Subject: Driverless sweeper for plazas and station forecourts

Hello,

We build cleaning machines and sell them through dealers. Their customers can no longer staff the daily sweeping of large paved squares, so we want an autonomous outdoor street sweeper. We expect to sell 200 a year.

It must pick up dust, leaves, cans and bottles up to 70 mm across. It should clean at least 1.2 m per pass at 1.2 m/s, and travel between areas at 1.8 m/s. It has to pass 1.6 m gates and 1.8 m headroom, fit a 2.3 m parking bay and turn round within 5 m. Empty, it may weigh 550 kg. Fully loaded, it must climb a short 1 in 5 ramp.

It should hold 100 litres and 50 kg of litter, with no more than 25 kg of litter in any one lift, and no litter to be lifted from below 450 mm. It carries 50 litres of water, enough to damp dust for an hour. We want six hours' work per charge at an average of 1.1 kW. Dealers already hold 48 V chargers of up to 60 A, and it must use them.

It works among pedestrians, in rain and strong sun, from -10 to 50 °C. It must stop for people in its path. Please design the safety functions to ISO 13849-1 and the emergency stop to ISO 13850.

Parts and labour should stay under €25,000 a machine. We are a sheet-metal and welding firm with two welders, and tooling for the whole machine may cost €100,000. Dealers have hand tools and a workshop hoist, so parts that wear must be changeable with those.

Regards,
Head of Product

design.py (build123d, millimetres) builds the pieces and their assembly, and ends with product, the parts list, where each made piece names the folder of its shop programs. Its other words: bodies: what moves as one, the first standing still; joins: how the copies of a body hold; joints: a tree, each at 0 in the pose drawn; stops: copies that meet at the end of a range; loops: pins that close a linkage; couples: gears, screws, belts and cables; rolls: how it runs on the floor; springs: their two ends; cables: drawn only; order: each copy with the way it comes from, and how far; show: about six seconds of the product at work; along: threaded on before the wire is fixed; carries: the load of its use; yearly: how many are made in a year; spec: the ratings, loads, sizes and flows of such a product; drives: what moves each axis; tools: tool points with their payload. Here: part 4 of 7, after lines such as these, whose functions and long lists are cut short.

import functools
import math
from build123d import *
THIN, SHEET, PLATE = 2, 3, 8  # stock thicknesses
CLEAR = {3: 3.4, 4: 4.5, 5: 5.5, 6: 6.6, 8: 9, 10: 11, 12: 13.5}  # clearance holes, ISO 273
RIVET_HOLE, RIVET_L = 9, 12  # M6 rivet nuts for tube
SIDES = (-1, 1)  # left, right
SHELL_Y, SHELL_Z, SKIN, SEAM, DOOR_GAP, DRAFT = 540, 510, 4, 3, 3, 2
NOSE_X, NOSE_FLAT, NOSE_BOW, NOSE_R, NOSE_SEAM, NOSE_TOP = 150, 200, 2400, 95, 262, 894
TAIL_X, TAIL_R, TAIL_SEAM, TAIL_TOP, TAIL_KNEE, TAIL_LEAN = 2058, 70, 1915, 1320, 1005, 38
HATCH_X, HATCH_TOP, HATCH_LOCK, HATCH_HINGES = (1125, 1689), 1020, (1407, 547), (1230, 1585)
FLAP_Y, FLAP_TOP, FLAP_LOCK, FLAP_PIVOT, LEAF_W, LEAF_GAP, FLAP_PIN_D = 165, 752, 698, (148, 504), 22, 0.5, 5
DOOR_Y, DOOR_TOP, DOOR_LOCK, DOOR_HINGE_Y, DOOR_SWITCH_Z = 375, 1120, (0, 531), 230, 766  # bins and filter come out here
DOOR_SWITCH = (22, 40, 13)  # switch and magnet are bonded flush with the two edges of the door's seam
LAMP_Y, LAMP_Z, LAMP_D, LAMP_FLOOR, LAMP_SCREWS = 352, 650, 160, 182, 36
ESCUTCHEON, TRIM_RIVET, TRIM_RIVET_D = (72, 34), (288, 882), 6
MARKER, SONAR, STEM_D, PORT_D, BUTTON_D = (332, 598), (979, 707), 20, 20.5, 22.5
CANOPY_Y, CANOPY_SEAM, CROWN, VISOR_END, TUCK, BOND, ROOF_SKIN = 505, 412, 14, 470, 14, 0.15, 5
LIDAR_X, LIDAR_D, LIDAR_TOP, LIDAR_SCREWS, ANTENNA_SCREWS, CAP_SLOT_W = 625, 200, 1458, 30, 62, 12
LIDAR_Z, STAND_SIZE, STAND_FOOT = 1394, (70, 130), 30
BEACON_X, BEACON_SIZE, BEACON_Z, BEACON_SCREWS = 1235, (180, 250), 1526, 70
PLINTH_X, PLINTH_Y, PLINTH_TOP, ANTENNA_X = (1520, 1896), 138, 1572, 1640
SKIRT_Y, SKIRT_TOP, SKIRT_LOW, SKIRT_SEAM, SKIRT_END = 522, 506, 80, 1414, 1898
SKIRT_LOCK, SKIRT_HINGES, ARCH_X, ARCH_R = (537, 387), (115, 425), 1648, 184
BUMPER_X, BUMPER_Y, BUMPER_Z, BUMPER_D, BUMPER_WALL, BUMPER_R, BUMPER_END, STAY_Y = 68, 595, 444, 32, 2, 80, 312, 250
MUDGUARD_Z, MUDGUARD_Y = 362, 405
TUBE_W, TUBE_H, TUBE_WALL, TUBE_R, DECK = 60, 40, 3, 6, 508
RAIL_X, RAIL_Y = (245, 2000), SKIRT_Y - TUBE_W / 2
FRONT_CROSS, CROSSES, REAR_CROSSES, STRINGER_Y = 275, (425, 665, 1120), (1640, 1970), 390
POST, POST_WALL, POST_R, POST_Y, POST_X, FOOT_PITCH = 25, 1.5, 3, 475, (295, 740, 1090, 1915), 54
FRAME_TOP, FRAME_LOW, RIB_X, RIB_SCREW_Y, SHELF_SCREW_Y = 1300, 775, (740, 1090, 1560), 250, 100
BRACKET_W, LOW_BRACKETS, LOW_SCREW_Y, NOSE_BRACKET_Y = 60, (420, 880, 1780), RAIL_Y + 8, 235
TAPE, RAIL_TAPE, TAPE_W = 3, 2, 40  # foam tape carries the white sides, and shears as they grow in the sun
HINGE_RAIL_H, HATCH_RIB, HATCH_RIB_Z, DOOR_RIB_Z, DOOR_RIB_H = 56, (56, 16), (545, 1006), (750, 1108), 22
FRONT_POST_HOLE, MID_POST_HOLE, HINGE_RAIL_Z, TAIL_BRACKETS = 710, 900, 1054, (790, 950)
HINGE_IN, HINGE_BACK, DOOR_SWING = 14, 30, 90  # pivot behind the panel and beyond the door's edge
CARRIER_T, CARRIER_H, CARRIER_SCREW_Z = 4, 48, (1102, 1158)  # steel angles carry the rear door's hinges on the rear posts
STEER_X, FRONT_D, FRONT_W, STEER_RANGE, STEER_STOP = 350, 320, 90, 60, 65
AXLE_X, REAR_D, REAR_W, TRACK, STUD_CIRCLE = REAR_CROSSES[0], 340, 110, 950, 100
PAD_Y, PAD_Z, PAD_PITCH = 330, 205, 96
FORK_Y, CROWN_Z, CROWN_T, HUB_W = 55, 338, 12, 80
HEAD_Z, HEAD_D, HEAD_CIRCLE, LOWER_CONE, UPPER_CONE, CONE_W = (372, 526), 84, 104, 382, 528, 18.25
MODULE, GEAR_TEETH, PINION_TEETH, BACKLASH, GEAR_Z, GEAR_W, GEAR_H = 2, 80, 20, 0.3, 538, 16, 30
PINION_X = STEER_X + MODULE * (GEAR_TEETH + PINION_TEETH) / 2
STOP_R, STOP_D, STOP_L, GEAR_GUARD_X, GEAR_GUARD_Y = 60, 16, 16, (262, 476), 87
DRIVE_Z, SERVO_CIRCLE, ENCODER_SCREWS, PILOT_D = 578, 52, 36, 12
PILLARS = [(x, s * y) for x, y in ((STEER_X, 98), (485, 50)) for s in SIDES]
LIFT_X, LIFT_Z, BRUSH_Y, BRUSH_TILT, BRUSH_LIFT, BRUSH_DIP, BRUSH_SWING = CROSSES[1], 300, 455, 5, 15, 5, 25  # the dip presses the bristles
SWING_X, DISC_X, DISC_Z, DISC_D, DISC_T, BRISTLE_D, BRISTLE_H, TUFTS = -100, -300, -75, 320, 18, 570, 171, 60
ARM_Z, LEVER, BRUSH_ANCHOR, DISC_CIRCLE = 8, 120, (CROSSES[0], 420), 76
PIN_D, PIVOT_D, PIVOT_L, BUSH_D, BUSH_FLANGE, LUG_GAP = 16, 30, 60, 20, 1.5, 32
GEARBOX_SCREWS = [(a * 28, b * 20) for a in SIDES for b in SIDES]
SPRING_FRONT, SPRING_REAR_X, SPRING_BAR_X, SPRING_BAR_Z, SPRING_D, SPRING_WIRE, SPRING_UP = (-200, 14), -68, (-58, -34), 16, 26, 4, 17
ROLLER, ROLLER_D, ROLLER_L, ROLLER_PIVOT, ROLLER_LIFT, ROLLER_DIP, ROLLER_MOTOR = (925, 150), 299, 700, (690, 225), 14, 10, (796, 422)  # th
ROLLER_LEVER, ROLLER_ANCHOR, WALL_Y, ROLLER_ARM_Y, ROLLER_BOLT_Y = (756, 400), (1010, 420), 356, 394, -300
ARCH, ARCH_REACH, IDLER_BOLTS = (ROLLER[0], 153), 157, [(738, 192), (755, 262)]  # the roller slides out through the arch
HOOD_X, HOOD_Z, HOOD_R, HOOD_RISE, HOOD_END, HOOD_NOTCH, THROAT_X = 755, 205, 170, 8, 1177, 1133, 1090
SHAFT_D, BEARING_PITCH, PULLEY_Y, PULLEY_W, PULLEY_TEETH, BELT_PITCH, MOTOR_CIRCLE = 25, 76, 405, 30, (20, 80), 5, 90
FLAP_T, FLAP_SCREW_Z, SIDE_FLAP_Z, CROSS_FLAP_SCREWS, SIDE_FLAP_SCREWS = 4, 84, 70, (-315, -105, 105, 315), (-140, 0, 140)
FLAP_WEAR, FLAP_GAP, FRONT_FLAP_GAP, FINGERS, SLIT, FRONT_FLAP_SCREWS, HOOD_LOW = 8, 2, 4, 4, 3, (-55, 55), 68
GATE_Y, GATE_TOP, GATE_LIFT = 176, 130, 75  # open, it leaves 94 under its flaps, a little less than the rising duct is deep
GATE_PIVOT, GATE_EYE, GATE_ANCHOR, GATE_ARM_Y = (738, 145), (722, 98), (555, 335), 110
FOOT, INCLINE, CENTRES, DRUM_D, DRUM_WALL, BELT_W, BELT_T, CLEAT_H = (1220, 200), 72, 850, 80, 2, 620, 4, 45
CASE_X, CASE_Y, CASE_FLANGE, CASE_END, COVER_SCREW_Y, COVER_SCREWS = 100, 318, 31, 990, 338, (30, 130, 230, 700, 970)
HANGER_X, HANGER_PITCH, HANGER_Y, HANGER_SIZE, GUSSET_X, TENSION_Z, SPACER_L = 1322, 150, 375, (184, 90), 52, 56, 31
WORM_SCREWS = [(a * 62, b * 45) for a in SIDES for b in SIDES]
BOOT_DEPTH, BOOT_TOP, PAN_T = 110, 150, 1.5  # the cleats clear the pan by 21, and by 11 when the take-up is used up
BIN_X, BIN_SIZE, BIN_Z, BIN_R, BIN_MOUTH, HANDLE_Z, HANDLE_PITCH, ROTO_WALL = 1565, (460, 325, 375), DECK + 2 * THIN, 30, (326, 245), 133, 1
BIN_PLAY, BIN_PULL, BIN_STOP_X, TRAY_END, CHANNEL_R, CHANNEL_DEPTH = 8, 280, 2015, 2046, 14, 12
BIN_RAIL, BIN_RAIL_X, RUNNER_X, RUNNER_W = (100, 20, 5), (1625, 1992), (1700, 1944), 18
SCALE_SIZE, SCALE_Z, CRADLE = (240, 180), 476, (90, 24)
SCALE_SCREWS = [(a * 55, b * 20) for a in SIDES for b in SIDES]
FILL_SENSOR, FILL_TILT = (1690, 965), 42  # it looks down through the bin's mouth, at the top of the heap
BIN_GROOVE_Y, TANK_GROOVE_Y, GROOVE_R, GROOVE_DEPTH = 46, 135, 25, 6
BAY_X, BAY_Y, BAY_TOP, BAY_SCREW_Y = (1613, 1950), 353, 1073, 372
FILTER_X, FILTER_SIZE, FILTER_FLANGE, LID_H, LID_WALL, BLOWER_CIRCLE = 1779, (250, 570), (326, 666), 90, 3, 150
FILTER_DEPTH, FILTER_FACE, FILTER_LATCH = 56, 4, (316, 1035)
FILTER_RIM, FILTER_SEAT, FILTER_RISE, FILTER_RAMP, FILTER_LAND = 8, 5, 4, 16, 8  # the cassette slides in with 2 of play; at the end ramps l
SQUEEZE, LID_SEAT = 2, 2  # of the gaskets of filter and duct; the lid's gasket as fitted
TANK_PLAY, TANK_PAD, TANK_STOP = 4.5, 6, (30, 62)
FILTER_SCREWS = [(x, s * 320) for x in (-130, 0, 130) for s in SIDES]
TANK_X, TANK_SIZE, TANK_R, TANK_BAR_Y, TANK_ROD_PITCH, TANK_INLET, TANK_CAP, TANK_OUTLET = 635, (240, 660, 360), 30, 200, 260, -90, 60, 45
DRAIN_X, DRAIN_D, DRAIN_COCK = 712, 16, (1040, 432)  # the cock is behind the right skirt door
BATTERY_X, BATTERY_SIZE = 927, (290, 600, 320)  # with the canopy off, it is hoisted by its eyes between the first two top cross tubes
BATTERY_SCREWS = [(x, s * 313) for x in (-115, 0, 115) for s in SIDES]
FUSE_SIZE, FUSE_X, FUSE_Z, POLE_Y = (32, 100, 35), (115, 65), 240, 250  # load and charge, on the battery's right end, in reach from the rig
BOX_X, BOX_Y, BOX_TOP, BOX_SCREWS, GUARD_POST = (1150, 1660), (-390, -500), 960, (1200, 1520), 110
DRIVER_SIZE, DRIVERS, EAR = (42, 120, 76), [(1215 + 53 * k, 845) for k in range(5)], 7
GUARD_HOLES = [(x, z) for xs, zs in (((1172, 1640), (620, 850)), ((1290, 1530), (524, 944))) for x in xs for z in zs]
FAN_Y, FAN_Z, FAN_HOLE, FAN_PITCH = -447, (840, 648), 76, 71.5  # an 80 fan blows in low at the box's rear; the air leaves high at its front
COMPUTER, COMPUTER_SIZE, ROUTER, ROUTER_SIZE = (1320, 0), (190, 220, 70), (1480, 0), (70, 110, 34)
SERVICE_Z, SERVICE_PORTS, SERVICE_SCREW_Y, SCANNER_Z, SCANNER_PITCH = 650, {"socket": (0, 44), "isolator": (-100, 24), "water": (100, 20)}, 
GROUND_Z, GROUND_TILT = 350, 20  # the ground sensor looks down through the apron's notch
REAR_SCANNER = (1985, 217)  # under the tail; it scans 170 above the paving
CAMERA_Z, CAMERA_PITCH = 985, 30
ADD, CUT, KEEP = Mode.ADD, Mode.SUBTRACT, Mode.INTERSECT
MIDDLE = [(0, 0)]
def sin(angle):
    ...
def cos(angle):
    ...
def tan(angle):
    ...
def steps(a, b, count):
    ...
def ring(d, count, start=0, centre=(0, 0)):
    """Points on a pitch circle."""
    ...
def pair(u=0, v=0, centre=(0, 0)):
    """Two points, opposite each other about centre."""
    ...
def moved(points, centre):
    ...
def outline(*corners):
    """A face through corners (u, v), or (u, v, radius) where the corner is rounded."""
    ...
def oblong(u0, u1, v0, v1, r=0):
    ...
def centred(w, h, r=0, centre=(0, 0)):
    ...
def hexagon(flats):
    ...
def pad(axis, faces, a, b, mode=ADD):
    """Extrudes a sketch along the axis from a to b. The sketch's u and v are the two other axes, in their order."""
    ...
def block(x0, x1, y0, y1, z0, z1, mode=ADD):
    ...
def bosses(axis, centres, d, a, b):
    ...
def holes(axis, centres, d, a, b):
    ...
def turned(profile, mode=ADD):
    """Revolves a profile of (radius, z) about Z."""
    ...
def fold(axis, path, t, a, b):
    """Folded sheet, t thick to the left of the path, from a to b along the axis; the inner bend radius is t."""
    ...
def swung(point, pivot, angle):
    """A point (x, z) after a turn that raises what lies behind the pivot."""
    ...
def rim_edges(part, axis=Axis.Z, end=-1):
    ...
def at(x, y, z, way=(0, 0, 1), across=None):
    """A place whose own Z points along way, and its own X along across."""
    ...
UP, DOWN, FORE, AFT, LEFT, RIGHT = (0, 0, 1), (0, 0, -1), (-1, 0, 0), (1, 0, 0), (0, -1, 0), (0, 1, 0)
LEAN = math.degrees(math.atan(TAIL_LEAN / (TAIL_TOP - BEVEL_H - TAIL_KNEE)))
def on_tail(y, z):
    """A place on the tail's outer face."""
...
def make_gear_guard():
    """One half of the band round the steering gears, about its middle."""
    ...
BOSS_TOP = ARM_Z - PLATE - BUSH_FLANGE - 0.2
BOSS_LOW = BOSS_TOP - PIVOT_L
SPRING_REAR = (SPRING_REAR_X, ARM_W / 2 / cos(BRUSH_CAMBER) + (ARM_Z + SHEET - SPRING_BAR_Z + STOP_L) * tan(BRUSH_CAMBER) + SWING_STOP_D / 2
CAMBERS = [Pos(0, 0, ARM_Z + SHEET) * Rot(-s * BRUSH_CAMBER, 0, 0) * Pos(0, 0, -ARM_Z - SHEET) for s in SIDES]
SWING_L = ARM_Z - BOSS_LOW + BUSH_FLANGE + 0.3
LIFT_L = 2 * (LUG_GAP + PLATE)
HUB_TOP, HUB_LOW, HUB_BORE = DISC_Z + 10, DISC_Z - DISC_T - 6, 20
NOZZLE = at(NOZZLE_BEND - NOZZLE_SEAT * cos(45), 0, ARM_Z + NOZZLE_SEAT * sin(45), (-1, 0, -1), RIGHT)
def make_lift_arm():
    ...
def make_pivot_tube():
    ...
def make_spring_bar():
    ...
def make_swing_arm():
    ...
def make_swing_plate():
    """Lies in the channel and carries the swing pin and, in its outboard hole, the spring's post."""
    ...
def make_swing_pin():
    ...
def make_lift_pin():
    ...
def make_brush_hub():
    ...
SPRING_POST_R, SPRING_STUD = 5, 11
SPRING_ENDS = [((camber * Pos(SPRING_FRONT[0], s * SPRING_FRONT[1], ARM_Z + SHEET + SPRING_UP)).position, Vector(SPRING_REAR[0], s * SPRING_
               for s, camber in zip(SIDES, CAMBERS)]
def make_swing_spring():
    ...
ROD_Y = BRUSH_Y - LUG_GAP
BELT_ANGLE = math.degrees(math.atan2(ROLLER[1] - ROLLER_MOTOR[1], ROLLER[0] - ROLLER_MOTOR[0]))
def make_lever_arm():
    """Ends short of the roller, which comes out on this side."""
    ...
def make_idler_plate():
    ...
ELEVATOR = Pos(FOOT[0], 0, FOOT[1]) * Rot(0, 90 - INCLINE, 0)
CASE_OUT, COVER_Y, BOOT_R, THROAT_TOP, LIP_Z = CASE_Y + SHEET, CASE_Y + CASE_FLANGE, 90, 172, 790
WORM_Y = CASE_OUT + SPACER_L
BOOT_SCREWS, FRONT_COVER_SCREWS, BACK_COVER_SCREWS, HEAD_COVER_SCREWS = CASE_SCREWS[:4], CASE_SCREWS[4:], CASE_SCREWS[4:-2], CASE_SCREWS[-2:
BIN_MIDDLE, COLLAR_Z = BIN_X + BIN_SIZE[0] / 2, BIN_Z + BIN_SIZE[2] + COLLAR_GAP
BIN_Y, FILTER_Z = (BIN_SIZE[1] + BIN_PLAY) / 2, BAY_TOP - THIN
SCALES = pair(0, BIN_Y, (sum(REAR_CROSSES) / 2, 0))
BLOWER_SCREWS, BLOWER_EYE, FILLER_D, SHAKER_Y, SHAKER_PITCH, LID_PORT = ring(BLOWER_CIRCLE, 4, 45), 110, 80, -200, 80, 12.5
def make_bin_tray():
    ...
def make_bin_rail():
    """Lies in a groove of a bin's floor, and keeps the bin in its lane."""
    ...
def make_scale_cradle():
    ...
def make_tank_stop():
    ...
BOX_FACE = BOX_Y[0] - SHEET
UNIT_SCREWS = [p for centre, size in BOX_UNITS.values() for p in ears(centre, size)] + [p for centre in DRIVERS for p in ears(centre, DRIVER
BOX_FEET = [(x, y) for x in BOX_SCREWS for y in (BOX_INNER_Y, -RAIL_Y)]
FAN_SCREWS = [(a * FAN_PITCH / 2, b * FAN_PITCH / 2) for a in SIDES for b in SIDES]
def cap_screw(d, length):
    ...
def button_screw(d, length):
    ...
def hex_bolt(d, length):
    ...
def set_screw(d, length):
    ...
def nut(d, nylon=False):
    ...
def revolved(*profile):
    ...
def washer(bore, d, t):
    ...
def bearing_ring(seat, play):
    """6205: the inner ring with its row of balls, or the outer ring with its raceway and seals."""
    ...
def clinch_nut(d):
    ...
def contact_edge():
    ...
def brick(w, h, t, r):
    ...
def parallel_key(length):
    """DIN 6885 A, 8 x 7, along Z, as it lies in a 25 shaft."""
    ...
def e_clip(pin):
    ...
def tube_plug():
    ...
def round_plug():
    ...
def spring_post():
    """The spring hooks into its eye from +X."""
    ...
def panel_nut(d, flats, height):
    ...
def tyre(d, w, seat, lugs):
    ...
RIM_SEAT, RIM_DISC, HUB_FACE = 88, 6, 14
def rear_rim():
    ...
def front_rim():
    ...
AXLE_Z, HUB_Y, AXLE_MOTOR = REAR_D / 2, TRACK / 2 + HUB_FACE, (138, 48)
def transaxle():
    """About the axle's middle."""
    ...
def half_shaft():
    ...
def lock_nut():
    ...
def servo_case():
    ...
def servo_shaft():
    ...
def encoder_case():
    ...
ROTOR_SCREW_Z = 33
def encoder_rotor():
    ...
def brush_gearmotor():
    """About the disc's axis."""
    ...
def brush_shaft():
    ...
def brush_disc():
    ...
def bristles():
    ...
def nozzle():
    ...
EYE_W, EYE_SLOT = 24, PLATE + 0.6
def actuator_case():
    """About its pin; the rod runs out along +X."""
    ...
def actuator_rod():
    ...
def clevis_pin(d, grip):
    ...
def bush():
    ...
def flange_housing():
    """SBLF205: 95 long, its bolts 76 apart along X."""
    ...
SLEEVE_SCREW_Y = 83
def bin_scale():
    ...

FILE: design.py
def drain_cock():
    """Its stem goes through the wall to the hose; Y is up, and its spout points down. The ball inside isn't drawn."""
    with BuildPart() as part:
        bosses("Z", MIDDLE, 13, -36, -16)
        bosses("Z", MIDDLE, STEM_D, -16, 0)
        pad("Z", hexagon(27), 0, 48)
        bosses("Y", [(0, 36)], 16, -34, 0)
        bosses("Y", [(0, 20)], 10, 0, 20)
        pad("Y", centred(52, 12, 5, (0, 20)), 20, 28)
    return part.part


FUSE_SCREWS = [p for x in FUSE_X for p in ears((x, FUSE_Z), FUSE_SIZE)]


def battery():
    w, length, h = BATTERY_SIZE
    with BuildPart() as part:
        pad("Z", centred(w, length, 10), 0, h)
        pad("Z", centred(w, length + 50, 10), 0, SHEET)
        bosses("Z", [(FUSE_X[0], -POLE_Y), *((x, POLE_Y) for x in FUSE_X)], 26, h, h + 16)  # minus, plus and charge
        for s in SIDES:  # lifting eyes
            pad("X", outline((s * 130, h), (s * 180, h), (s * 180, h + 46, 24), (s * 130, h + 46, 24)), -4, 4)
            holes("X", [(s * 155, h + 22)], 26, -4, 4)
        pad("Z", centred(36, 26, 4, (0, -POLE_Y)), h, h + 14)
        holes("Z", BATTERY_SCREWS, CLEAR[6], 0, SHEET)
        holes("Y", FUSE_SCREWS, 4, length / 2 - 8, length / 2)
    return part.part


def cased(size, fins=0, plugs=1):
    """An electrical unit with two ears, its back on z = 0."""
    w, h, depth = size
    with BuildPart() as part:
        pad("Z", centred(w, h, 3), 0, depth - 8)
        pad("Z", centred(min(w, 40), h + 4 * EAR, 3), 0, SHEET)
        pad("Z", [centred(w / plugs - 6, min(18, h - 8), 1, (w * ((k + 0.5) / plugs - 0.5), min(0, 14 - h / 2))) for k in range(plugs)], depth - 8, depth)
        if fins:
            pad("Z", [centred(2.5, h - 36, 0, (u, 14)) for u in steps(5 - w / 2, w / 2 - 5, fins - 1)], depth - 8, depth)
        holes("Z", ears((0, 0), size), CLEAR[4], 0, SHEET)
    return part.part


def sensor_foot():
    pad("Z", centred(SCANNER_PITCH + 16, 20, 3), 0, SHEET)
    holes("Z", pair(SCANNER_PITCH / 2), CLEAR[5], 0, SHEET)


def scanner():
    """Its back on z = 0; Y is up. It hangs head down, and looks through the slot under the nose."""
    with BuildPart() as part:
        sensor_foot()
        pad("Y", oblong(-40, 40, 0, 80, 8), -28, 18)
        bosses("Y", [(0, 42)], 68, -66, -28)
    return part.part


def ground_sensor():
    """Its back on z = 0; Y is up."""
    h, depth = 28, 46
    with BuildPart() as part:
        sensor_foot()
        pad("X", outline((-h, 0), (h, 0), (h, depth, 4), (-h, depth - 2 * h * tan(GROUND_TILT), 4)), -38, 38)
        add(at(0, 0, depth - h * tan(GROUND_TILT) - 1, (0, -sin(GROUND_TILT), cos(GROUND_TILT))) * Solid.make_cylinder(14, 4))
    return part.part


def camera():
    with BuildPart() as part:
        pad("Z", centred(44, 34, 4), 0, 26)
        turned([(0, 26), (9, 26), (11, 42), (0, 44)])
        holes("Z", pair(CAMERA_PITCH / 2), 4, 0, 9)
    return part.part


def lidar():
    """Its base lies on z = 0, and its head toward -Z."""
    with BuildPart() as part:
        turned([(0, -56), (48, -56), (51, -52), (51, -46), (49, -46), (49, -12), (51, -12), (51, 0), (0, 0)])
        holes("Z", pair(0, LIDAR_SCREWS), 5, -9, 0)
    return part.part


def antenna():
    with BuildPart() as part:
        turned([(0, 0), (74, 0), (76, 10, 2), (58, 26, 40), (16, 35, 60), (0, 35)])
        holes("Z", pair(0, ANTENNA_SCREWS), 5, 0, 10)
        holes("Z", MIDDLE, 80, 0, 6)
    return part.part


def beacon():
    with BuildPart() as part:
        pad("Z", centred(BEACON_SIZE[0] - 24, BEACON_SIZE[1] - 24, 48), 0, 20)
        fillet(rim_edges(part), 10)
        holes("Z", pair(0, BEACON_SCREWS), 5, 0, 10)
    return part.part


def headlamp():
    """A ring light round a barred lens."""
    with BuildPart() as part:
        turned([(0, 0), (55, 0), (55, 16, 5), (41, 16, 5), (41, 9), (24, 9), (14, 14, 14), (0, 14)])
        block(-44, 44, -4, 4, 9, 15)
        holes("Z", pair(LAMP_SCREWS), 4, 0, 8.2)
    return part.part


def on_stem(face, height):
    """A lamp, sensor or camera whose M20 x 1.5 stem goes through a panel."""
    with BuildPart() as part:
        pad("Z", face, 0, height)
        fillet(rim_edges(part), 0.7 * height)
        bosses("Z", MIDDLE, STEM_D, -16, 0)
    return part.part


def fitting(d, collar, out, back, bore=0):
    """A socket, switch or coupling for a panel hole; its nut goes on from behind."""
    return revolved((bore / 2, -back), (d / 2, -back), (d / 2, 0), (collar / 2, 0), (collar / 2, 5), (0.4 * collar, 7), (0.4 * collar, out, 2), (bore / 2, out))


def stop_button():
    return revolved((0, -40), (11, -40), (11, 0), (15, 0), (15, 8), (9, 8), (9, 16), (20, 16), (20, 26, 7), (0, 28))


def tank_cap():
    """The bead on its skirt snaps under the tank's wall."""
    r, bead = FILLER_D / 2, -ROTO_WALL - 1.5
    return revolved((r - 2, -14), (r - 0.8, -14), (r + 0.5, bead), (r, bead + 1), (r, 0), (r + 8, 0), (r + 8, 14, 4), (0, 16), (0, 12), (r - 2, 10))


def tank_fitting(d, out, inside, bore):
    return revolved((bore / 2, -inside), (d / 2, -inside), (d / 2, 0), (d / 2 + 6, 0), (d / 2 + 6, out - 14), (bore / 2 + 1.5, out - 14), (bore / 2 + 1.5, out), (bore / 2, out))


HINGE_ARC, HINGE_FOOT = 60, (22, HINGE_IN - 3)
HINGE_ARM = math.degrees(math.atan2(HINGE_FOOT[1], HINGE_FOOT[0]) - math.asin(5 / math.hypot(*HINGE_FOOT))) - DOOR_SWING


def hinge_base():
    """Pivot along Y; the panels lie on z = HINGE_IN, the door toward +X."""
    with BuildPart() as part:
        block(-18, HINGE_FOOT[0], -25, 25, HINGE_FOOT[1], HINGE_IN)
        for s in SIDES:
            pad("Y", outline((-8, -8, 7), (8, -8, 7), (12, HINGE_IN), (-12, HINGE_IN)), s * 5.1, s * 9)
        bosses("Y", MIDDLE, 6, -6, 6)
    return part.part


def hinge_neck():
    with BuildPart() as part:
        bosses("Y", MIDDLE, 2 * HINGE_ARC + 8, -5, 5)
        holes("Y", MIDDLE, 2 * HINGE_ARC - 8, -5, 5)
        pad("Y", outline((0, 0), (100 * cos(HINGE_ARM), 100 * sin(HINGE_ARM)), (100, -100), (100, HINGE_IN), (40, HINGE_IN)), -5, 5, KEEP)
        pad("Y", Rot(0, 0, HINGE_ARM) * oblong(0, HINGE_ARC + 3, -5, 5), -5, 5)
        bosses("Y", MIDDLE, 14, -5, 5)
        block(50, 96, -20, 20, HINGE_FOOT[1], HINGE_IN)
        holes("Y", MIDDLE, 6.05, -5, 5)
    return part.part


def lock_barrel(t):
    """About the door's inner face, for a door t thick."""
    return revolved((6.05, -12), (9.5, -12), (9.5, t), (16, t), (16, t + 4), (13, t + 8), (8.05, t + 8), (8.05, t + 5), (6.05, t + 5))


def panel_lock():
    """Its barrel stands in an oval escutcheon."""
    with BuildPart() as part:
        pad("Z", Rot(0, 0, 90) * Face(Wire([Edge.make_ellipse(ESCUTCHEON[0] / 2, ESCUTCHEON[1] / 2)])), SKIN, SKIN + 4)
        chamfer(rim_edges(part), 2)
        holes("Z", MIDDLE, 16, SKIN, SKIN + 4)
        add(lock_barrel(SKIN))
    return part.part


def trim_rivet():
    r, bead = TRIM_RIVET_D / 2, -SKIN - 1
    return revolved((0, -8), (r - 1, -8), (r + 0.4, bead), (r, bead + 0.8), (r, 0), (7, 0), (7, 0.6), (4, 2.2, 6), (0, 2.4))

def lock_plug(t):
    with BuildPart() as part:
        turned([(0, -12.2), (6, -12.2), (6, t + 5), (8, t + 5), (8, t + 8), (0, t + 8)])
        pad("Z", centred(7, 7), -14.2, -12.2)
        block(-5, 5, -1, 1, t + 2, t + 8, CUT)
        holes("Z", MIDDLE, 5, -15, -6)
    return part.part


def lock_cam():
    with BuildPart() as part:
        fold("Y", [(-9, -14.2), (19, -14.2, 0.5), (19, -SKIN - 2.2, 0.5), (36, -SKIN - 2.2)], 2, -8, 8)
        pad("Z", centred(7.1, 7.1), -15, -12, CUT)
    return part.part


# ---------------------------------------------------------------- places

def across(s):
    return (0, s, 0)


def upright(x, y, z, way):
    """A place on a wall that faces way, with its own Y up."""
    return at(x, y, z, way, Vector(UP).cross(Vector(way)))


def level(way):
    return (way.X, way.Y, 0)


def flush(s, y, t):
    """For a flat piece drawn from y = 0 to t: its inner face at y on side s."""
    return Pos(0, y if s > 0 else -y - t, 0)


def spots(place, points, z=0, way=UP):
    return [place * at(u, v, z, way) for u, v in points]


def laid(piece, places):
    return [place * piece for place in places]


def strut(anchor, eye, y, motor_side):
    """The places of an actuator's case and rod, between two pins."""
    along = Vector(eye[0] - anchor[0], 0, eye[1] - anchor[1]).normalized()
    return [at(x, y, z, along.cross(Vector(across(motor_side))), along) for x, z in (anchor, eye)]


HERE, HALF_TURN = Pos(), Rot(0, 0, 180)
TUBE_Z, PANEL_Y, TAIL_IN = DECK - TUBE_H / 2, SHELL_Y - SKIN, TAIL_X - SKIN
DOOR_SWITCH_Y, DOOR_MAGNET_Y = -DOOR_Y - DOOR_SWITCH[0] / 2, DOOR_GAP - DOOR_Y + DOOR_SWITCH[0] / 2
STEER, FRONT_HUB = Pos(STEER_X, 0, 0), at(STEER_X, 0, FRONT_Z, RIGHT, AFT)
GEAR, PINION = Pos(STEER_X, 0, GEAR_Z), Pos(PINION_X, 0, GEAR_Z) * Rot(0, 0, 180 / PINION_TEETH)
SERVO, ENCODER = Pos(PINION_X, 0, DRIVE_Z + PLATE), Pos(STEER_X, 0, DRIVE_Z + PLATE)
CONES = [at(STEER_X, 0, LOWER_CONE), at(STEER_X, 0, UPPER_CONE, DOWN)]
WHEEL_BEARINGS = [FRONT_HUB * Pos(0, 0, z) for z in (-HUB_W / 2, HUB_W / 2 - 15)]
REAR_HUBS = [at(AXLE_X, s * TRACK / 2, AXLE_Z, across(s), AFT) for s in SIDES]

BRUSHES = [Pos(LIFT_X, s * BRUSH_Y, LIFT_Z) * Rot(0, -BRUSH_TILT, 0) for s in SIDES]
SWINGS = [u * camber for u, camber in zip(BRUSHES, CAMBERS)]
DISCS = [u * Pos(DISC_X, 0, 0) for u in SWINGS]
SPRING_POSTS = [p for s, u, v, (a, b) in zip(SIDES, BRUSHES, SWINGS, SPRING_ENDS)
                for p in (v * at(SPRING_FRONT[0], s * SPRING_FRONT[1], ARM_Z + SHEET, UP, level(b - a)), u * at(b.X, b.Y, b.Z - SPRING_UP, UP, level(a - b)))]
BRUSH_EYE = swung((LIFT_X, LIFT_Z + LEVER), (LIFT_X, LIFT_Z), BRUSH_TILT)
STRUTS = [(BRUSH_ANCHOR, BRUSH_EYE, s * BRUSH_Y, -s) for s in SIDES] + [(ROLLER_ANCHOR, ROLLER_LEVER, -ROLLER_ARM_Y - PLATE / 2, -1), (GATE_ANCHOR, GATE_EYE, -GATE_ARM_Y, 1)]
STROKES = [[round(math.dist(a, swung(e, p, angle)) - math.dist(a, e), 2) for angle in ends]
           for (a, e, *_), p, ends in zip(STRUTS, [(LIFT_X, LIFT_Z)] * 2 + [ROLLER_PIVOT, GATE_PIVOT], [(BRUSH_DIP, -BRUSH_LIFT)] * 2 + [(-ROLLER_DIP, ROLLER_LIFT), (-GATE_LIFT, 0)])]
CLEVIS_PINS = [at(x, y + math.copysign(EYE_W / 2, y), z, across(math.copysign(1, y)), UP) for anchor, eye, y, _ in STRUTS for x, z in (anchor, eye)]
BUSHES = [p for u, v in zip(BRUSHES, SWINGS) for p in (*(u * at(0, s * PIVOT_L / 2, 0, across(s)) for s in SIDES), v * at(SWING_X, 0, BOSS_TOP), v * at(SWING_X, 0, BOSS_LOW, DOWN))]
TORQUE_Y = SLEEVES["torque_tube"][2] / 2
BUSHES += [at(ROLLER_PIVOT[0], s * TORQUE_Y, ROLLER_PIVOT[1], across(s)) for s in SIDES]
PIN_ENDS = [p for s, u, v in zip(SIDES, BRUSHES, SWINGS) for p in (u * at(0, -s * LIFT_L / 2, 0, across(-s)), v * at(SWING_X, 0, ARM_Z - SWING_L, DOWN))]
PIN_ENDS += [at(ROLLER_PIVOT[0], s * ROD_Y, ROLLER_PIVOT[1], across(s)) for s in SIDES]

ROLLER_AXIS = Pos(ROLLER[0], 0, ROLLER[1]) * Rot(0, 90, 0)
MOTOR_FACE = at(ROLLER_MOTOR[0], ROLLER_ARM_Y, ROLLER_MOTOR[1], RIGHT, AFT)
BELT_WAY = (cos(BELT_ANGLE), 0, sin(BELT_ANGLE))
MOTOR_CASE = at(ROLLER_MOTOR[0], ROLLER_ARM_Y, ROLLER_MOTOR[1], RIGHT, BELT_WAY)
PULLEYS = [MOTOR_FACE * Pos(0, 0, PULLEY_Y - ROLLER_ARM_Y), ROLLER_AXIS * at(0, PULLEY_Y, 0, RIGHT, AFT)]
FLANGES = [at(ROLLER[0], s * y, ROLLER[1], across(-s), (-s, 0, 0)) for s, y in zip(SIDES, (ROLLER_ARM_Y + PLATE, ROLLER_ARM_Y))]
FLANGES += [ELEVATOR * at(0, s * CASE_OUT, z, across(s), UP) for z in (0, CENTRES) for s in SIDES]
FRONT_FLAPS, REAR_FLAP = [upright(HOOD_X - THIN, y, FLAP_SCREW_Z, FORE) for y in steps(-1.5 * GATE_Y, 1.5 * GATE_Y, 3)], upright(THROAT_X + THIN, 0, FLAP_SCREW_Z, AFT)
GATE_GRIP = 2 * PLATE + LEAF_GAP
GATE_PINS = [at(GATE_PIVOT[0], s * (GATE_ARM_Y - PLATE / 2 + GATE_GRIP), GATE_PIVOT[1], across(s), UP) for s in SIDES]
SIDE_FLAPS = [upright(SIDE_FLAP_X, s * (WALL_Y + 2 * SHEET), SIDE_FLAP_Z, across(s)) for s in SIDES]
CASE_SIDES, WORM = [ELEVATOR * HALF_TURN, ELEVATOR], ELEVATOR * Pos(0, WORM_Y, CENTRES)
HANGERS = [Pos(HANGER_X, -CASE_OUT, DECK) * HALF_TURN, Pos(HANGER_X, CASE_OUT, DECK)]

BINS, FILTER, LID, BLOWER = [Pos(BIN_MIDDLE, s * BIN_Y, BIN_Z) for s in SIDES], Pos(FILTER_X, 0, FILTER_Z), Pos(FILTER_X, 0, BAY_TOP + LID_SEAT), Pos(FILTER_X, 0, BLOWER_Z)
HANDLES, SHAKER, CASSETTE = [u * at(BIN_SIZE[0] / 2, 0, HANDLE_Z, AFT, RIGHT) for u in BINS], Pos(FILTER_X, SHAKER_Y, BAY_TOP), FILTER * Pos(0, 0, -FILTER_SEAT)
FILL_SENSORS = [upright(FILL_SENSOR[0], s * (BAY_Y - THIN), FILL_SENSOR[1], across(-s)) for s in SIDES]
COCK, AIR_FILTERS = upright(DRAIN_COCK[0], WALL_Y + SHEET, DRAIN_COCK[1], RIGHT), [upright(x, FAN_Y, z, way) for x, z, way in zip(BOX_X, FAN_Z, (FORE, AFT))]
BIN_STOPS = pair(0, BIN_Y, (BIN_STOP_X, 0))
FLOOR = DECK + SHEET
TANK, TANK_TOP, BATTERY = Pos(TANK_X, 0, FLOOR), FLOOR + TANK_SIZE[2], Pos(BATTERY_X, 0, FLOOR)
TANK_STOPS = [TANK * p * Pos(TANK_PLAY, 0, 0) for s in SIDES for p in (*(at(s * TANK_SIZE[0] / 2, y, 0, UP, (s, 0, 0)) for y in (-270, 270)), at(50, s * TANK_SIZE[1] / 2, 0, UP, across(s)))]
BOX_BACK, SHELF = upright(0, BOX_FACE, 0, LEFT), Pos(0, 0, SHELF_Z)
SCANNER, GROUND, CAMERA = upright(SERVICE_X, 0, SCANNER_Z, FORE), upright(SERVICE_X, 0, GROUND_Z, FORE), upright(CAMERA_X, 0, CAMERA_Z, FORE)
STAND, LIDAR, TAIL_SCANNER = Pos(LIDAR_X, 0, SHELF_Z), at(LIDAR_X, 0, LIDAR_Z, DOWN, AFT), upright(REAR_SCANNER[0], 0, REAR_SCANNER[1], AFT)
FUSES = [BATTERY * upright(x, BATTERY_SIZE[1] / 2, FUSE_Z, RIGHT) for x in FUSE_X]
BOX_CORNERS = [Pos(x, 0, z) * Rot(0, 90 * k, 0) for k, (x, z) in enumerate(((BOX_X[0], DECK), (BOX_X[0], BOX_TOP), (BOX_X[1], BOX_TOP), (BOX_X[1], DECK)))]
SERVICE = {name: at(SERVICE_X, y, SERVICE_Z, FORE) for name, (y, _) in SERVICE_PORTS.items()}
POST_FEET = [Pos(x, s * POST_Y, DECK) * (HERE if s > 0 else HALF_TURN) for s in SIDES for x in POST_X]
ANTENNAS = [Pos(LIDAR_X, 0, LIDAR_TOP + 6), Pos(ANTENNA_X, 0, PLINTH_TOP)]
HEADLAMPS = [upright(LAMP_FLOOR, y, z, FORE) for y, z in LAMPS]
MARKERS, SONARS = ([upright(x, s * SHELL_Y, z, across(s)) for s in SIDES] for x, z in (MARKER, SONAR))
TAIL_STEMS = [place for place, d in TAIL_PORTS if d == PORT_D]

# Brackets, each with the distance of its screw from the panel
TAPED_Y, HINGE_Y = PANEL_Y - TAPE, PANEL_Y - TAPE - SHEET
SIDE_BRACKETS = [b for s in SIDES for b in (
    *((at(x, s * TAPED_Y, DECK, UP, across(-s)), TAPED_Y - LOW_SCREW_Y) for x in LOW_BRACKETS),
    *((at(x + way * POST / 2, s * y, z, (way, 0, 0), across(-s)), y - POST_Y)
      for x, y, z, way in zip(POST_X, (TAPED_Y, TAPED_Y, HINGE_Y, HINGE_Y), (FRONT_POST_HOLE, MID_POST_HOLE, HINGE_RAIL_Z, HINGE_RAIL_Z), (1, -1, 1, -1))))]
HINGE_RAILS = [upright(sum(POST_X[2:]) / 2, s * (PANEL_Y - RAIL_TAPE), HINGE_RAIL_Z, across(-s)) for s in SIDES]
HATCH_RIBS = [at(x, s * TAPED_Y, HATCH_RIB_Z[1], across(-s), DOWN) for s in SIDES for x in HATCH_HINGES]
NOSE_IN = NOSE_X + SKIN + (NOSE_BRACKET_Y + BRACKET_W / 2 - NOSE_FLAT) ** 2 / (2 * (NOSE_BOW - SKIN))
END_BRACKETS = [(at(NOSE_IN, s * NOSE_BRACKET_Y, z, way, AFT), x - NOSE_IN) for x, z, way in ((FRONT_CROSS, DECK, UP), (POST_X[0], FRAME_LOW - POST, DOWN)) for s in SIDES]
END_BRACKETS += [(at(TAIL_IN, s * (POST_Y - POST / 2), z, across(-s), FORE), TAIL_IN - POST_X[3]) for s in SIDES for z in TAIL_BRACKETS]
CARRIERS = [at(POST_X[3], s * CARRIER_Y, CARRIER_MID, (cos(LEAN), 0, sin(LEAN)), across(s)) * Pos(0, 0, CARRIER_REACH) for s in SIDES]
CHEEKS = [at(x, s * CANOPY_Y, z, across(s)) for s in SIDES for x, z in CANOPY_HOLES]
STOP_SLEEVES = [GEAR * Pos(-STOP_R, 0, GEAR_W), *spots(HERE, STOPS, DRIVE_Z, DOWN)]
SWING_STOPS = [u * at(SPRING_REAR[0], -s * SPRING_REAR[1], SPRING_BAR_Z, DOWN) for s, u in zip(SIDES, BRUSHES)]
AXLE_BOLTS = [p for s in SIDES for p in pair(PAD_PITCH / 2, 0, (AXLE_X, s * PAD_Y))]


def each(name, *counts):
    """The names of copies 1, 2, ..., each as often as its count says."""
    return [f"{name}-{k}" for k, count in enumerate(counts, 1) for _ in range(count)]


# Screws that go into a rivet nut in a tube: the places under their heads, what they clamp, and the tube of each
RIVETED = {
    "foot": ([p for foot in POST_FEET for p in spots(foot, pair(FOOT_PITCH / 2, 0, (0, RAIL_Y - POST_Y)), SHEET + 1.6)], SHEET + 1.6, each("Side rail", 8, 8)),
    "box": (spots(HERE, BOX_FEET, FLOOR), SHEET, ["Stringer-1", "Side rail-1"] * 2),
    "hanger": ([Pos(x, s * HANGER_Y, FLOOR) for s in SIDES for x in HANGER_HOLES], SHEET, each("Stringer", 2, 2)),
    "bay": ([Pos(x, s * BAY_SCREW_Y, DECK + THIN) for x in REAR_CROSSES for s in SIDES], THIN, each("Rear member", 2, 2)),
    "service": ([at(SERVICE_X, s * SERVICE_SCREW_Y, TUBE_Z, FORE) for s in SIDES], SHEET, each("Front member", 2)),
    "shelf": ([at(x, s * SHELF_SCREW_Y, SHELF_Z - SHEET, DOWN) for x in RIB_X[1:] for s in SIDES], SHEET, each("Top cross", 0, 2, 2)),
    "mast": ([at(CAMERA_X, s * CAMERA_PITCH / 2, FRAME_LOW - POST / 2, FORE) for s in SIDES], SHEET, each("Nose cross", 2)),
    "rib": ([at(x + POST / 2 + PLATE + 1.6, s * RIB_SCREW_Y, FRAME_TOP - POST / 2, AFT) for x in RIB_X for s in SIDES], PLATE + 1.6, each("Top cross", 2, 2, 2)),
    "canopy": ([p * Pos(0, 0, 2 * THIN) for p in CHEEKS], SLEEVES["canopy_sleeve"][2] + THIN, each("Top rail", 3, 3)),
    "carrier": ([at(POST_X[3], s * (CARRIER_Y - CARRIER_T), z, across(-s)) for s in SIDES for z in CARRIER_SCREW_Z], CARRIER_T, each("Rear post", 2, 2)),
    "panel": ([p * Pos(reach, 0, SHEET) for p, reach in SIDE_BRACKETS + END_BRACKETS], SHEET,
              [name for n in (1, 2) for name in (*[f"Side rail-{n}"] * 3, f"Front post-{n}", f"Middle post-{2 * n - 1}", f"Middle post-{2 * n}", f"Rear post-{n}")]
              + each("Front member", 2) + each("Nose cross", 2) + each("Rear post", 2, 2)),
}
# Screws that go into a nut pressed in behind a sheet, by their thread: their places, all that lies between head and nut, and the sheet of each
CLINCHED = {
    4: {"cross flap": ([p * Pos(u, 0, FLAP_T + SHEET) for p in FRONT_FLAPS for u in FRONT_FLAP_SCREWS] + [REAR_FLAP * Pos(u, 0, FLAP_T + SHEET) for u in CROSS_FLAP_SCREWS], FLAP_T + SHEET + THIN,
                       each("Roller hood", 2) + each("Litter gate", 4) + each("Roller hood", 2) + each("Throat plate", 4)),
        "side flap": ([p * Pos(u, 0, FLAP_T + SHEET) for p in SIDE_FLAPS for u in SIDE_FLAP_SCREWS], FLAP_T + 2 * SHEET, each("Chamber cover", 3, 3)),
        "unit": (spots(BOX_BACK, UNIT_SCREWS, SHEET), 2 * SHEET, each("Electrical box", len(UNIT_SCREWS))),
        "fan": ([p for place in AIR_FILTERS for p in spots(place, FAN_SCREWS, SHEET)], 2 * SHEET, each("Electrical box", 8)),
        "computer": (spots(SHELF, ears(COMPUTER, COMPUTER_SIZE) + ears(ROUTER, ROUTER_SIZE), SHEET), 2 * SHEET, each("Computer shelf", 4)),
        "stand": (spots(STAND, STAND_SCREWS, SHEET), SHEET + THIN, each("Lidar shelf", 4))},
    5: {"scanner": ([p for sensor in (SCANNER, GROUND) for p in spots(sensor, pair(SCANNER_PITCH / 2), SHEET)], 2 * SHEET, each("Service plate", 4)),
        "rear scanner": (spots(TAIL_SCANNER, pair(SCANNER_PITCH / 2), SHEET), SHEET + THIN, each("Scanner mast", 2)),
        "guard": (spots(BOX_BACK, GUARD_HOLES), SHEET, each("Electrical box", len(GUARD_HOLES)))},
    6: {"battery": (spots(BATTERY, BATTERY_SCREWS, SHEET), 2 * SHEET, each("Deck", 6)),
        "pump": (spots(HERE, WATER_SCREWS, FLOOR + SHEET), 2 * SHEET, each("Deck", 4)),
        "arch": ([at(x, s * (WALL_Y + 2 * SHEET), z, across(s)) for s in SIDES for x, z in ARCH_SCREWS], 2 * SHEET, each("Chamber wall", 3, 3)),
        "cover": ([ELEVATOR * at(s * (CASE_X + THIN), y, z, (s, 0, 0)) for s in SIDES for y, z in FRONT_COVER_SCREWS], THIN + SHEET, each("Elevator side", 1, 1) * 6),
        "boot": ([ELEVATOR * at(CASE_X + PAN_T, y, z, AFT, UP) for y, z in BOOT_SCREWS], PAN_T + SHEET, each("Elevator side", 1, 1) * 2),
        "filter": ([at(BAY_X[1] + FILTER_FACE, s * FILTER_LATCH[0], FILTER_LATCH[1], AFT) for s in SIDES], FILTER_FACE + THIN, each("Bin bay", 2)),
        "worm": ([WORM * at(x, 6, z, RIGHT) for x, z in WORM_SCREWS], 6 + SPACER_L + SHEET, each("Elevator side", 0, 4)),
        "lid": (spots(LID, FILTER_SCREWS, LID_WALL + 1.6), LID_WALL + 1.6 + LID_SEAT + THIN, each("Bin bay", 6))},
}
SCREWS = {name: places for table in (RIVETED, *CLINCHED.values()) for name, (places, _, _) in table.items()}
NUTS = {name: [(place * at(0, 0, -grip, DOWN), host) for places, grip, hosts in table.values() for place, host in zip(places, hosts, strict=True)]
        for name, table in (("Rivet nut", RIVETED), *((f"Clinch nut M{d}", table) for d, table in CLINCHED.items()))}

# Doors: left and right hatch, left and right skirt door, rear door; then the nose flap's lock
HINGES = [at(x, s * (HINGE_Y - HINGE_IN), HATCH_TOP + HINGE_BACK, across(s), DOWN) for s in SIDES for x in HATCH_HINGES]
HINGES += [at(SKIRT_SEAM + HINGE_BACK, s * (SKIRT_Y - PLATE - HINGE_IN), z, across(s), FORE) for s in SIDES for z in SKIRT_HINGES]
HINGES += [on_tail(s * DOOR_HINGE_Y, DOOR_TOP + HINGE_BACK) * at(0, 0, -SKIN - CARRIER_PACK - HINGE_IN, UP, LEFT) for s in SIDES]
LOCKS = [at(HATCH_LOCK[0], s * PANEL_Y, HATCH_LOCK[1], across(s), DOWN) for s in SIDES] + [at(SKIRT_LOCK[0], s * SKIRT_Y, SKIRT_LOCK[1], across(s), FORE) for s in SIDES]
LOCKS += [at(TAIL_IN, *DOOR_LOCK, AFT, DOWN), at(NOSE_X + SKIN, 0, FLAP_LOCK, FORE, UP)]
PANEL_LOCKS, STRIP_KEEPER = LOCKS[:2] + LOCKS[4:], Pos(KEEPER_GAP + KEEPER_W / 2, 0, 0) * Rot(0, 0, 90)
FLAP_PINS = [at(FLAP_PIVOT[0], s * (FLAP_Y + LEAF_W), FLAP_PIVOT[1], across(s), UP) for s in SIDES]
FLAP_REACH = Vector(FLAP_PIVOT) - Vector(BUMPER_X, BUMPER_Z)
FLAP_SWING = 90 + math.degrees(math.atan2(FLAP_REACH.Y, FLAP_REACH.X) - math.asin((BUMPER_D / 2 - NOSE_X + FLAP_PIVOT[0]) / FLAP_REACH.length))  # it comes to rest on the bumper


# ---------------------------------------------------------------- the machine

if __name__ == "__main__":
    fender, flange_end, filter_front = washer(8.4, 24, 2), flange_housing().bounding_box().max.X, FILTER_SIZE[0] / 2 - FILTER_RIM
    assembly = Compound(children=[
        *laid(make_side_rail(), [Pos(0, s * RAIL_Y, TUBE_Z) for s in SIDES]),  # Side rail
        Pos(FRONT_CROSS, 0, TUBE_Z) * make_front_member(),  # Front member-1
        *laid(make_cross_member(), [Pos(x, 0, TUBE_Z) for x in CROSSES]),  # Cross member
        *laid(make_rear_member(), [Pos(x, 0, TUBE_Z) for x in REAR_CROSSES]),  # Rear member
        *laid(make_stringer(), [Pos(0, s * STRINGER_Y, TUBE_Z) for s in SIDES]),  # Stringer
        *laid(make_axle_post(), [Pos(AXLE_X, s * PAD_Y, PAD_Z + PLATE) for s in SIDES]),  # Axle post
        *laid(make_axle_plate(), [Pos(AXLE_X, s * PAD_Y, PAD_Z) for s in SIDES]),  # Axle plate
        make_steering_plate(),  # Steering plate-1
        make_deck(),  # Deck-1
        *laid(make_tank_stop(), TANK_STOPS),  # Tank stop
        *laid(brick(TANK_STOP[0], TANK_STOP[0], TANK_PAD, 4), [p * at(0, 0, TANK_STOP[1] - TANK_STOP[0] / 2, FORE, UP) for p in TANK_STOPS]),  # Tank pad
        make_bin_tray(),  # Bin tray-1
        *laid(make_bin_rail(), [Pos(x, s * BIN_Y + way * BIN_GROOVE_Y, DECK + THIN) for s in SIDES for way in SIDES for x in BIN_RAIL_X]),  # Bin rail
        *laid(make_scale_cradle(), spots(HERE, SCALES, SCALE_Z)),  # Scale cradle
        *laid(bin_scale(), spots(HERE, SCALES, SCALE_Z)),  # Bin load cell
        *laid(cap_screw(6, 12), [p for centre in SCALES for p in spots(HERE, moved(SCALE_SCREWS, centre), SCALE_Z - THIN, DOWN)]),  # Load cell screw
        *laid(make_chamber_wall(), [flush(s, WALL_Y, SHEET) for s in SIDES]),  # Chamber wall
        *laid(make_chamber_cover(), [flush(s, WALL_Y + SHEET, SHEET) for s in SIDES]),  # Chamber cover
        *laid(button_screw(6, 10), SCREWS["arch"]),  # Chamber screw
        make_roller_hood(),  # Roller hood-1
        make_throat_plate(),  # Throat plate-1
        *laid(make_inner_lug(), [flush(s, BRUSH_Y - LUG_GAP - PLATE, PLATE) for s in SIDES]),  # Inner lug
        *laid(make_outer_lug(), [flush(s, BRUSH_Y + LUG_GAP, PLATE) for s in SIDES]),  # Outer lug
        *laid(make_brush_anchor(), [Pos(0, s * BRUSH_Y, 0) for s in SIDES]),  # Brush anchor
        flush(-1, ROLLER_ARM_Y, PLATE) * make_roller_anchor(),  # Roller anchor-1
        make_apron(),  # Apron-1
        make_rear_skirt(),  # Rear skirt-1
        *laid(make_mudguard(), [Pos(ARCH_X, 0, 0) * flush(s, MUDGUARD_Y, SKIRT_Y - MUDGUARD_Y) for s in SIDES]),  # Mudguard
        *laid(make_hinge_post(), [flush(s, SKIRT_Y - PLATE, PLATE) for s in SIDES]),  # Hinge post
        make_door_sill(),  # Door sill-1
        make_scanner_mast(),  # Scanner mast-1
        *laid(make_front_stay(), [Pos(0, s * STAY_Y, 0) for s in SIDES]),  # Front stay
        *laid(make_side_stay(), [Pos(BUMPER_END - 26, 0, BUMPER_Z) * turn for turn in (HALF_TURN, HERE)]),  # Side stay
        Pos(0, 0, BUMPER_Z) * make_bumper(),  # Bumper-1
        Pos(0, 0, BUMPER_Z) * contact_edge(),  # Contact edge-1
        *laid(round_plug(), [at(BUMPER_END, s * BUMPER_Y, BUMPER_Z, AFT) for s in SIDES]),  # Bumper plug
        *laid(tube_plug(), [at(x, s * RAIL_Y, TUBE_Z, way, RIGHT) for x, way in zip(RAIL_X, (FORE, AFT)) for s in SIDES]),  # Rail plug
        make_litter_gate(),  # Litter gate-1
        *laid(make_gate_arm(), [Pos(0, s * GATE_ARM_Y, 0) for s in SIDES]),  # Gate arm
        *laid(make_gate_lug(), [flush(s, GATE_ARM_Y + PLATE / 2 + LEAF_GAP, PLATE) for s in SIDES]),  # Gate lug
        Pos(0, -GATE_ARM_Y, 0) * make_gate_anchor(),  # Gate anchor-1
        *laid(clevis_pin(10, GATE_GRIP), GATE_PINS),  # Gate pin
        *laid(e_clip(10), [p * Pos(0, 0, -GATE_GRIP - 1.22) for p in GATE_PINS]),  # Gate clip
        strut(*STRUTS[3])[0] * actuator_case(),  # Gate actuator-1
        strut(*STRUTS[3])[1] * actuator_rod(),  # Gate actuator rod-1
        *laid(make_front_flap(), FRONT_FLAPS),  # Front flap
        REAR_FLAP * make_rear_flap(),  # Rear flap-1
        *laid(make_side_flap(), SIDE_FLAPS),  # Side flap
        *laid(make_front_strip(), [p * Pos(0, 0, FLAP_T) for p in FRONT_FLAPS]),  # Front strip
        REAR_FLAP * Pos(0, 0, FLAP_T) * make_cross_strip(),  # Cross strip-1
        *laid(make_side_strip(), [p * Pos(0, 0, FLAP_T) for p in SIDE_FLAPS]),  # Side strip
        *laid(button_screw(4, 12), SCREWS["cross flap"] + SCREWS["side flap"]),  # Flap screw

        *laid(washer(6, RIVET_HOLE, RIVET_L), [p for p, _ in NUTS["Rivet nut"]]),  # Rivet nut
        *laid(clinch_nut(4), [p for p, _ in NUTS["Clinch nut M4"]]),  # Clinch nut M4
        *laid(clinch_nut(5), [p for p, _ in NUTS["Clinch nut M5"]]),  # Clinch nut M5
        *laid(clinch_nut(6), [p for p, _ in NUTS["Clinch nut M6"]]),  # Clinch nut M6

        STEER * make_steering_head(),  # Steering head-1
        *laid(cap_screw(8, 20), spots(HERE, HEAD_SCREWS, HEAD_Z[1])),  # Head screw
        *laid(revolved((29.3, 3.25), (36, 3.25), (36, CONE_W), (25.8, CONE_W)), CONES),  # Stem bearing cup
        *laid(revolved((SEAT_D / 2, 0), (30, 0), (26.03, 17), (SEAT_D / 2, 17)), CONES),  # Stem bearing cone
        Pos(STEER_X, 0, HEAD_Z[0] + 1) * revolved((COLLAR_D / 2, 0), (36, 0), (36, 7), (33, 7), (33, 2), (27, 2), (COLLAR_D / 2, 4)),  # Stem seal-1
        STEER * make_steering_stem(),  # Steering stem-1
        Pos(STEER_X, 0, CROWN_Z) * make_fork_crown(),  # Fork crown-1
        *laid(make_fork_leg(), [STEER * flush(s, FORK_Y, PLATE) for s in SIDES]),  # Fork leg
        Pos(STEER_X, 0, UPPER_CONE) * lock_nut(),  # Stem nut-1
        Pos(STEER_X, 0, STEM_KEY[0]) * parallel_key(STEM_KEY[1] - STEM_KEY[0]),  # Stem key-1
        GEAR * make_steering_gear(),  # Steering gear-1
        PINION * make_steering_pinion(),  # Steering pinion-1
        *laid(set_screw(6, 12), [GEAR * at(0, SHAFT_D / 2 + 12, SET_SCREW_Z, RIGHT), WORM * Pos(0, SLEEVE_SCREW_Y, SHAFT_D / 2 + 12)]),  # Gear set screw
        *laid(make_stop_sleeve(), STOP_SLEEVES),  # Stop sleeve
        *laid(make_swing_stop(), SWING_STOPS),  # Swing stop
        *laid(button_screw(8, 25), [p * Pos(0, 0, STOP_L) for p in STOP_SLEEVES + SWING_STOPS]),  # Stop screw
        *laid(make_gear_guard(), [Pos(sum(GEAR_GUARD_X) / 2, 0, 0) * turn for turn in (HERE, HALF_TURN)]),  # Gear guard
        *laid(make_drive_pillar(), spots(HERE, PILLARS, DECK + PLATE)),  # Drive pillar
        make_drive_plate(),  # Drive plate-1
        Pos(STEER_X, 0, DRIVE_Z) * washer(ENCODER_D + 0.04, PILOT_D + 0.06, PLATE),  # Pilot bush-1
        *laid(cap_screw(8, 80), spots(HERE, PILLARS, DRIVE_Z + PLATE)),  # Pillar screw
        SERVO * servo_case(),  # Steering servo-1
        PINION * servo_shaft(),  # Steering servo shaft-1
        PINION * at(0, 0, 0, DOWN) * washer(5.5, 18, 2),  # Pinion washer-1
        PINION * at(0, 0, -2, DOWN) * cap_screw(5, 10),  # Pinion screw, thread lock-1
        *laid(cap_screw(5, 16), spots(SERVO, ring(SERVO_CIRCLE, 4, 45), -PLATE, DOWN)),  # Servo screw
        ENCODER * encoder_case(),  # Steering encoder-1
        ENCODER * encoder_rotor(),  # Encoder rotor-1
        ENCODER * at(0, ENCODER_D / 2 + 4, ROTOR_SCREW_Z, RIGHT) * set_screw(4, 4),  # Rotor set screw-1
        *laid(cap_screw(4, 10), spots(ENCODER, pair(0, ENCODER_SCREWS), 2)),  # Encoder screw
        FRONT_HUB * make_front_axle(),  # Front axle-1
        FRONT_HUB * Pos(0, 0, 15 - HUB_W / 2) * make_hub_spacer(),  # Hub spacer-1
        FRONT_HUB * Pos(0, 0, -FORK_Y) * make_axle_spacer(),  # Axle spacer-1
        *laid(bearing_ring(25, -0.03), WHEEL_BEARINGS),  # Wheel bearing inner ring
        *laid(bearing_ring(52, 0.03), WHEEL_BEARINGS),  # Wheel bearing outer ring
        FRONT_HUB * front_rim(),  # Front rim-1
        FRONT_HUB * tyre(FRONT_D, FRONT_W, RIM_SEAT + 12, 18),  # Front tyre-1
        *laid(hex_bolt(12, 25), [at(STEER_X, s * (FORK_Y + PLATE), FRONT_Z, across(s)) for s in SIDES]),  # Fork bolt

        Pos(AXLE_X, 0, AXLE_Z) * transaxle(),  # Transaxle-1
        *laid(half_shaft(), [p * Pos(0, 0, -TRACK / 2) for p in REAR_HUBS]),  # Half shaft
        *laid(hex_bolt(10, 35), spots(HERE, AXLE_BOLTS, PAD_Z - 12, DOWN)),  # Axle bolt
        *laid(nut(10, True), spots(HERE, AXLE_BOLTS, PAD_Z + PLATE)),  # Axle nut
        *laid(rear_rim(), REAR_HUBS),  # Rear rim
        *laid(tyre(REAR_D, REAR_W, RIM_SEAT, 18), REAR_HUBS),  # Rear tyre
        *laid(nut(10, True), [p for hub in REAR_HUBS for p in spots(hub, ring(STUD_CIRCLE, 4, 45), HUB_FACE + RIM_DISC)]),  # Wheel nut

        *laid(make_lift_arm(), BRUSHES),  # Lift arm
        *laid(make_pivot_tube(), [p for u, v in zip(BRUSHES, SWINGS) for p in (u * at(0, -PIVOT_L / 2, 0, RIGHT), v * Pos(SWING_X, 0, BOSS_LOW))]),  # Pivot tube
        *laid(make_spring_bar(), [u * Pos(0, 0, SPRING_BAR_Z) for u in BRUSHES]),  # Spring bar
        *laid(bush(), BUSHES),  # Pivot bush
        *laid(make_lift_pin(), [u * at(0, s * LIFT_L / 2, 0, across(s)) for s, u in zip(SIDES, BRUSHES)]),  # Lift pin
        *laid(make_swing_arm(), SWINGS),  # Swing arm
        *laid(make_swing_plate(), SWINGS),  # Swing plate
        *laid(make_swing_pin(), [u * Pos(SWING_X, 0, ARM_Z) for u in SWINGS]),  # Swing pin
        *laid(fender, PIN_ENDS),  # Pin washer
        *laid(hex_bolt(8, 16), [p * Pos(0, 0, 2) for p in PIN_ENDS]),  # Pin bolt
        *laid(spring_post(), SPRING_POSTS),  # Spring post
        *laid(make_swing_spring(), [u * upright(*a, b - a) * Pos(0, 0, SPRING_POST_R) for u, (a, b) in zip(BRUSHES, SPRING_ENDS)]),  # Swing spring
        *laid(brush_gearmotor(), DISCS),  # Brush gearmotor
        *laid(brush_shaft(), DISCS),  # Brush shaft
        *laid(cap_screw(6, 12), [p for d in DISCS for p in spots(d, GEARBOX_SCREWS, ARM_Z + SHEET)]),  # Gearmotor screw
        *laid(make_brush_hub(), DISCS),  # Brush hub
        *laid(brush_disc(), DISCS),  # Brush disc
        *laid(bristles(), DISCS),  # Brush bristles
        *laid(cap_screw(6, 20), [p for d in DISCS for p in spots(d, ring(DISC_CIRCLE, 3), HUB_LOW, DOWN)]),  # Disc screw
        *laid(washer(8.4, 32, 3), [d * at(0, 0, HUB_LOW, DOWN) for d in DISCS]),  # Hub washer
        *laid(hex_bolt(8, 20), [d * at(0, 0, HUB_LOW - 3, DOWN) for d in DISCS]),  # Hub bolt
        *laid(nozzle(), [u * NOZZLE for u in SWINGS]),  # Spray nozzle
        *laid(panel_nut(10, 16, 5), [u * NOZZLE * Pos(0, 0, -SHEET) for u in SWINGS]),  # Nozzle nut
        *laid(actuator_case(), [strut(*s)[0] for s in STRUTS[:3]]),  # Lift actuator
        *laid(actuator_rod(), [strut(*s)[1] for s in STRUTS[:3]]),  # Actuator rod
        *laid(clevis_pin(10, EYE_W), CLEVIS_PINS),  # Clevis pin
        *laid(e_clip(10), [p * Pos(0, 0, -EYE_W - 1.22) for p in CLEVIS_PINS]),  # Clevis clip

        flush(-1, ROLLER_ARM_Y, PLATE) * make_lever_arm(),  # Lever arm-1
        flush(-1, ROLLER_ARM_Y + PLATE, PLATE) * make_idler_plate(),  # Idler plate-1
        *laid(hex_bolt(8, 16), [at(x, -ROLLER_ARM_Y - 2 * PLATE, z, LEFT) for x, z in IDLER_BOLTS]),  # Idler bolt
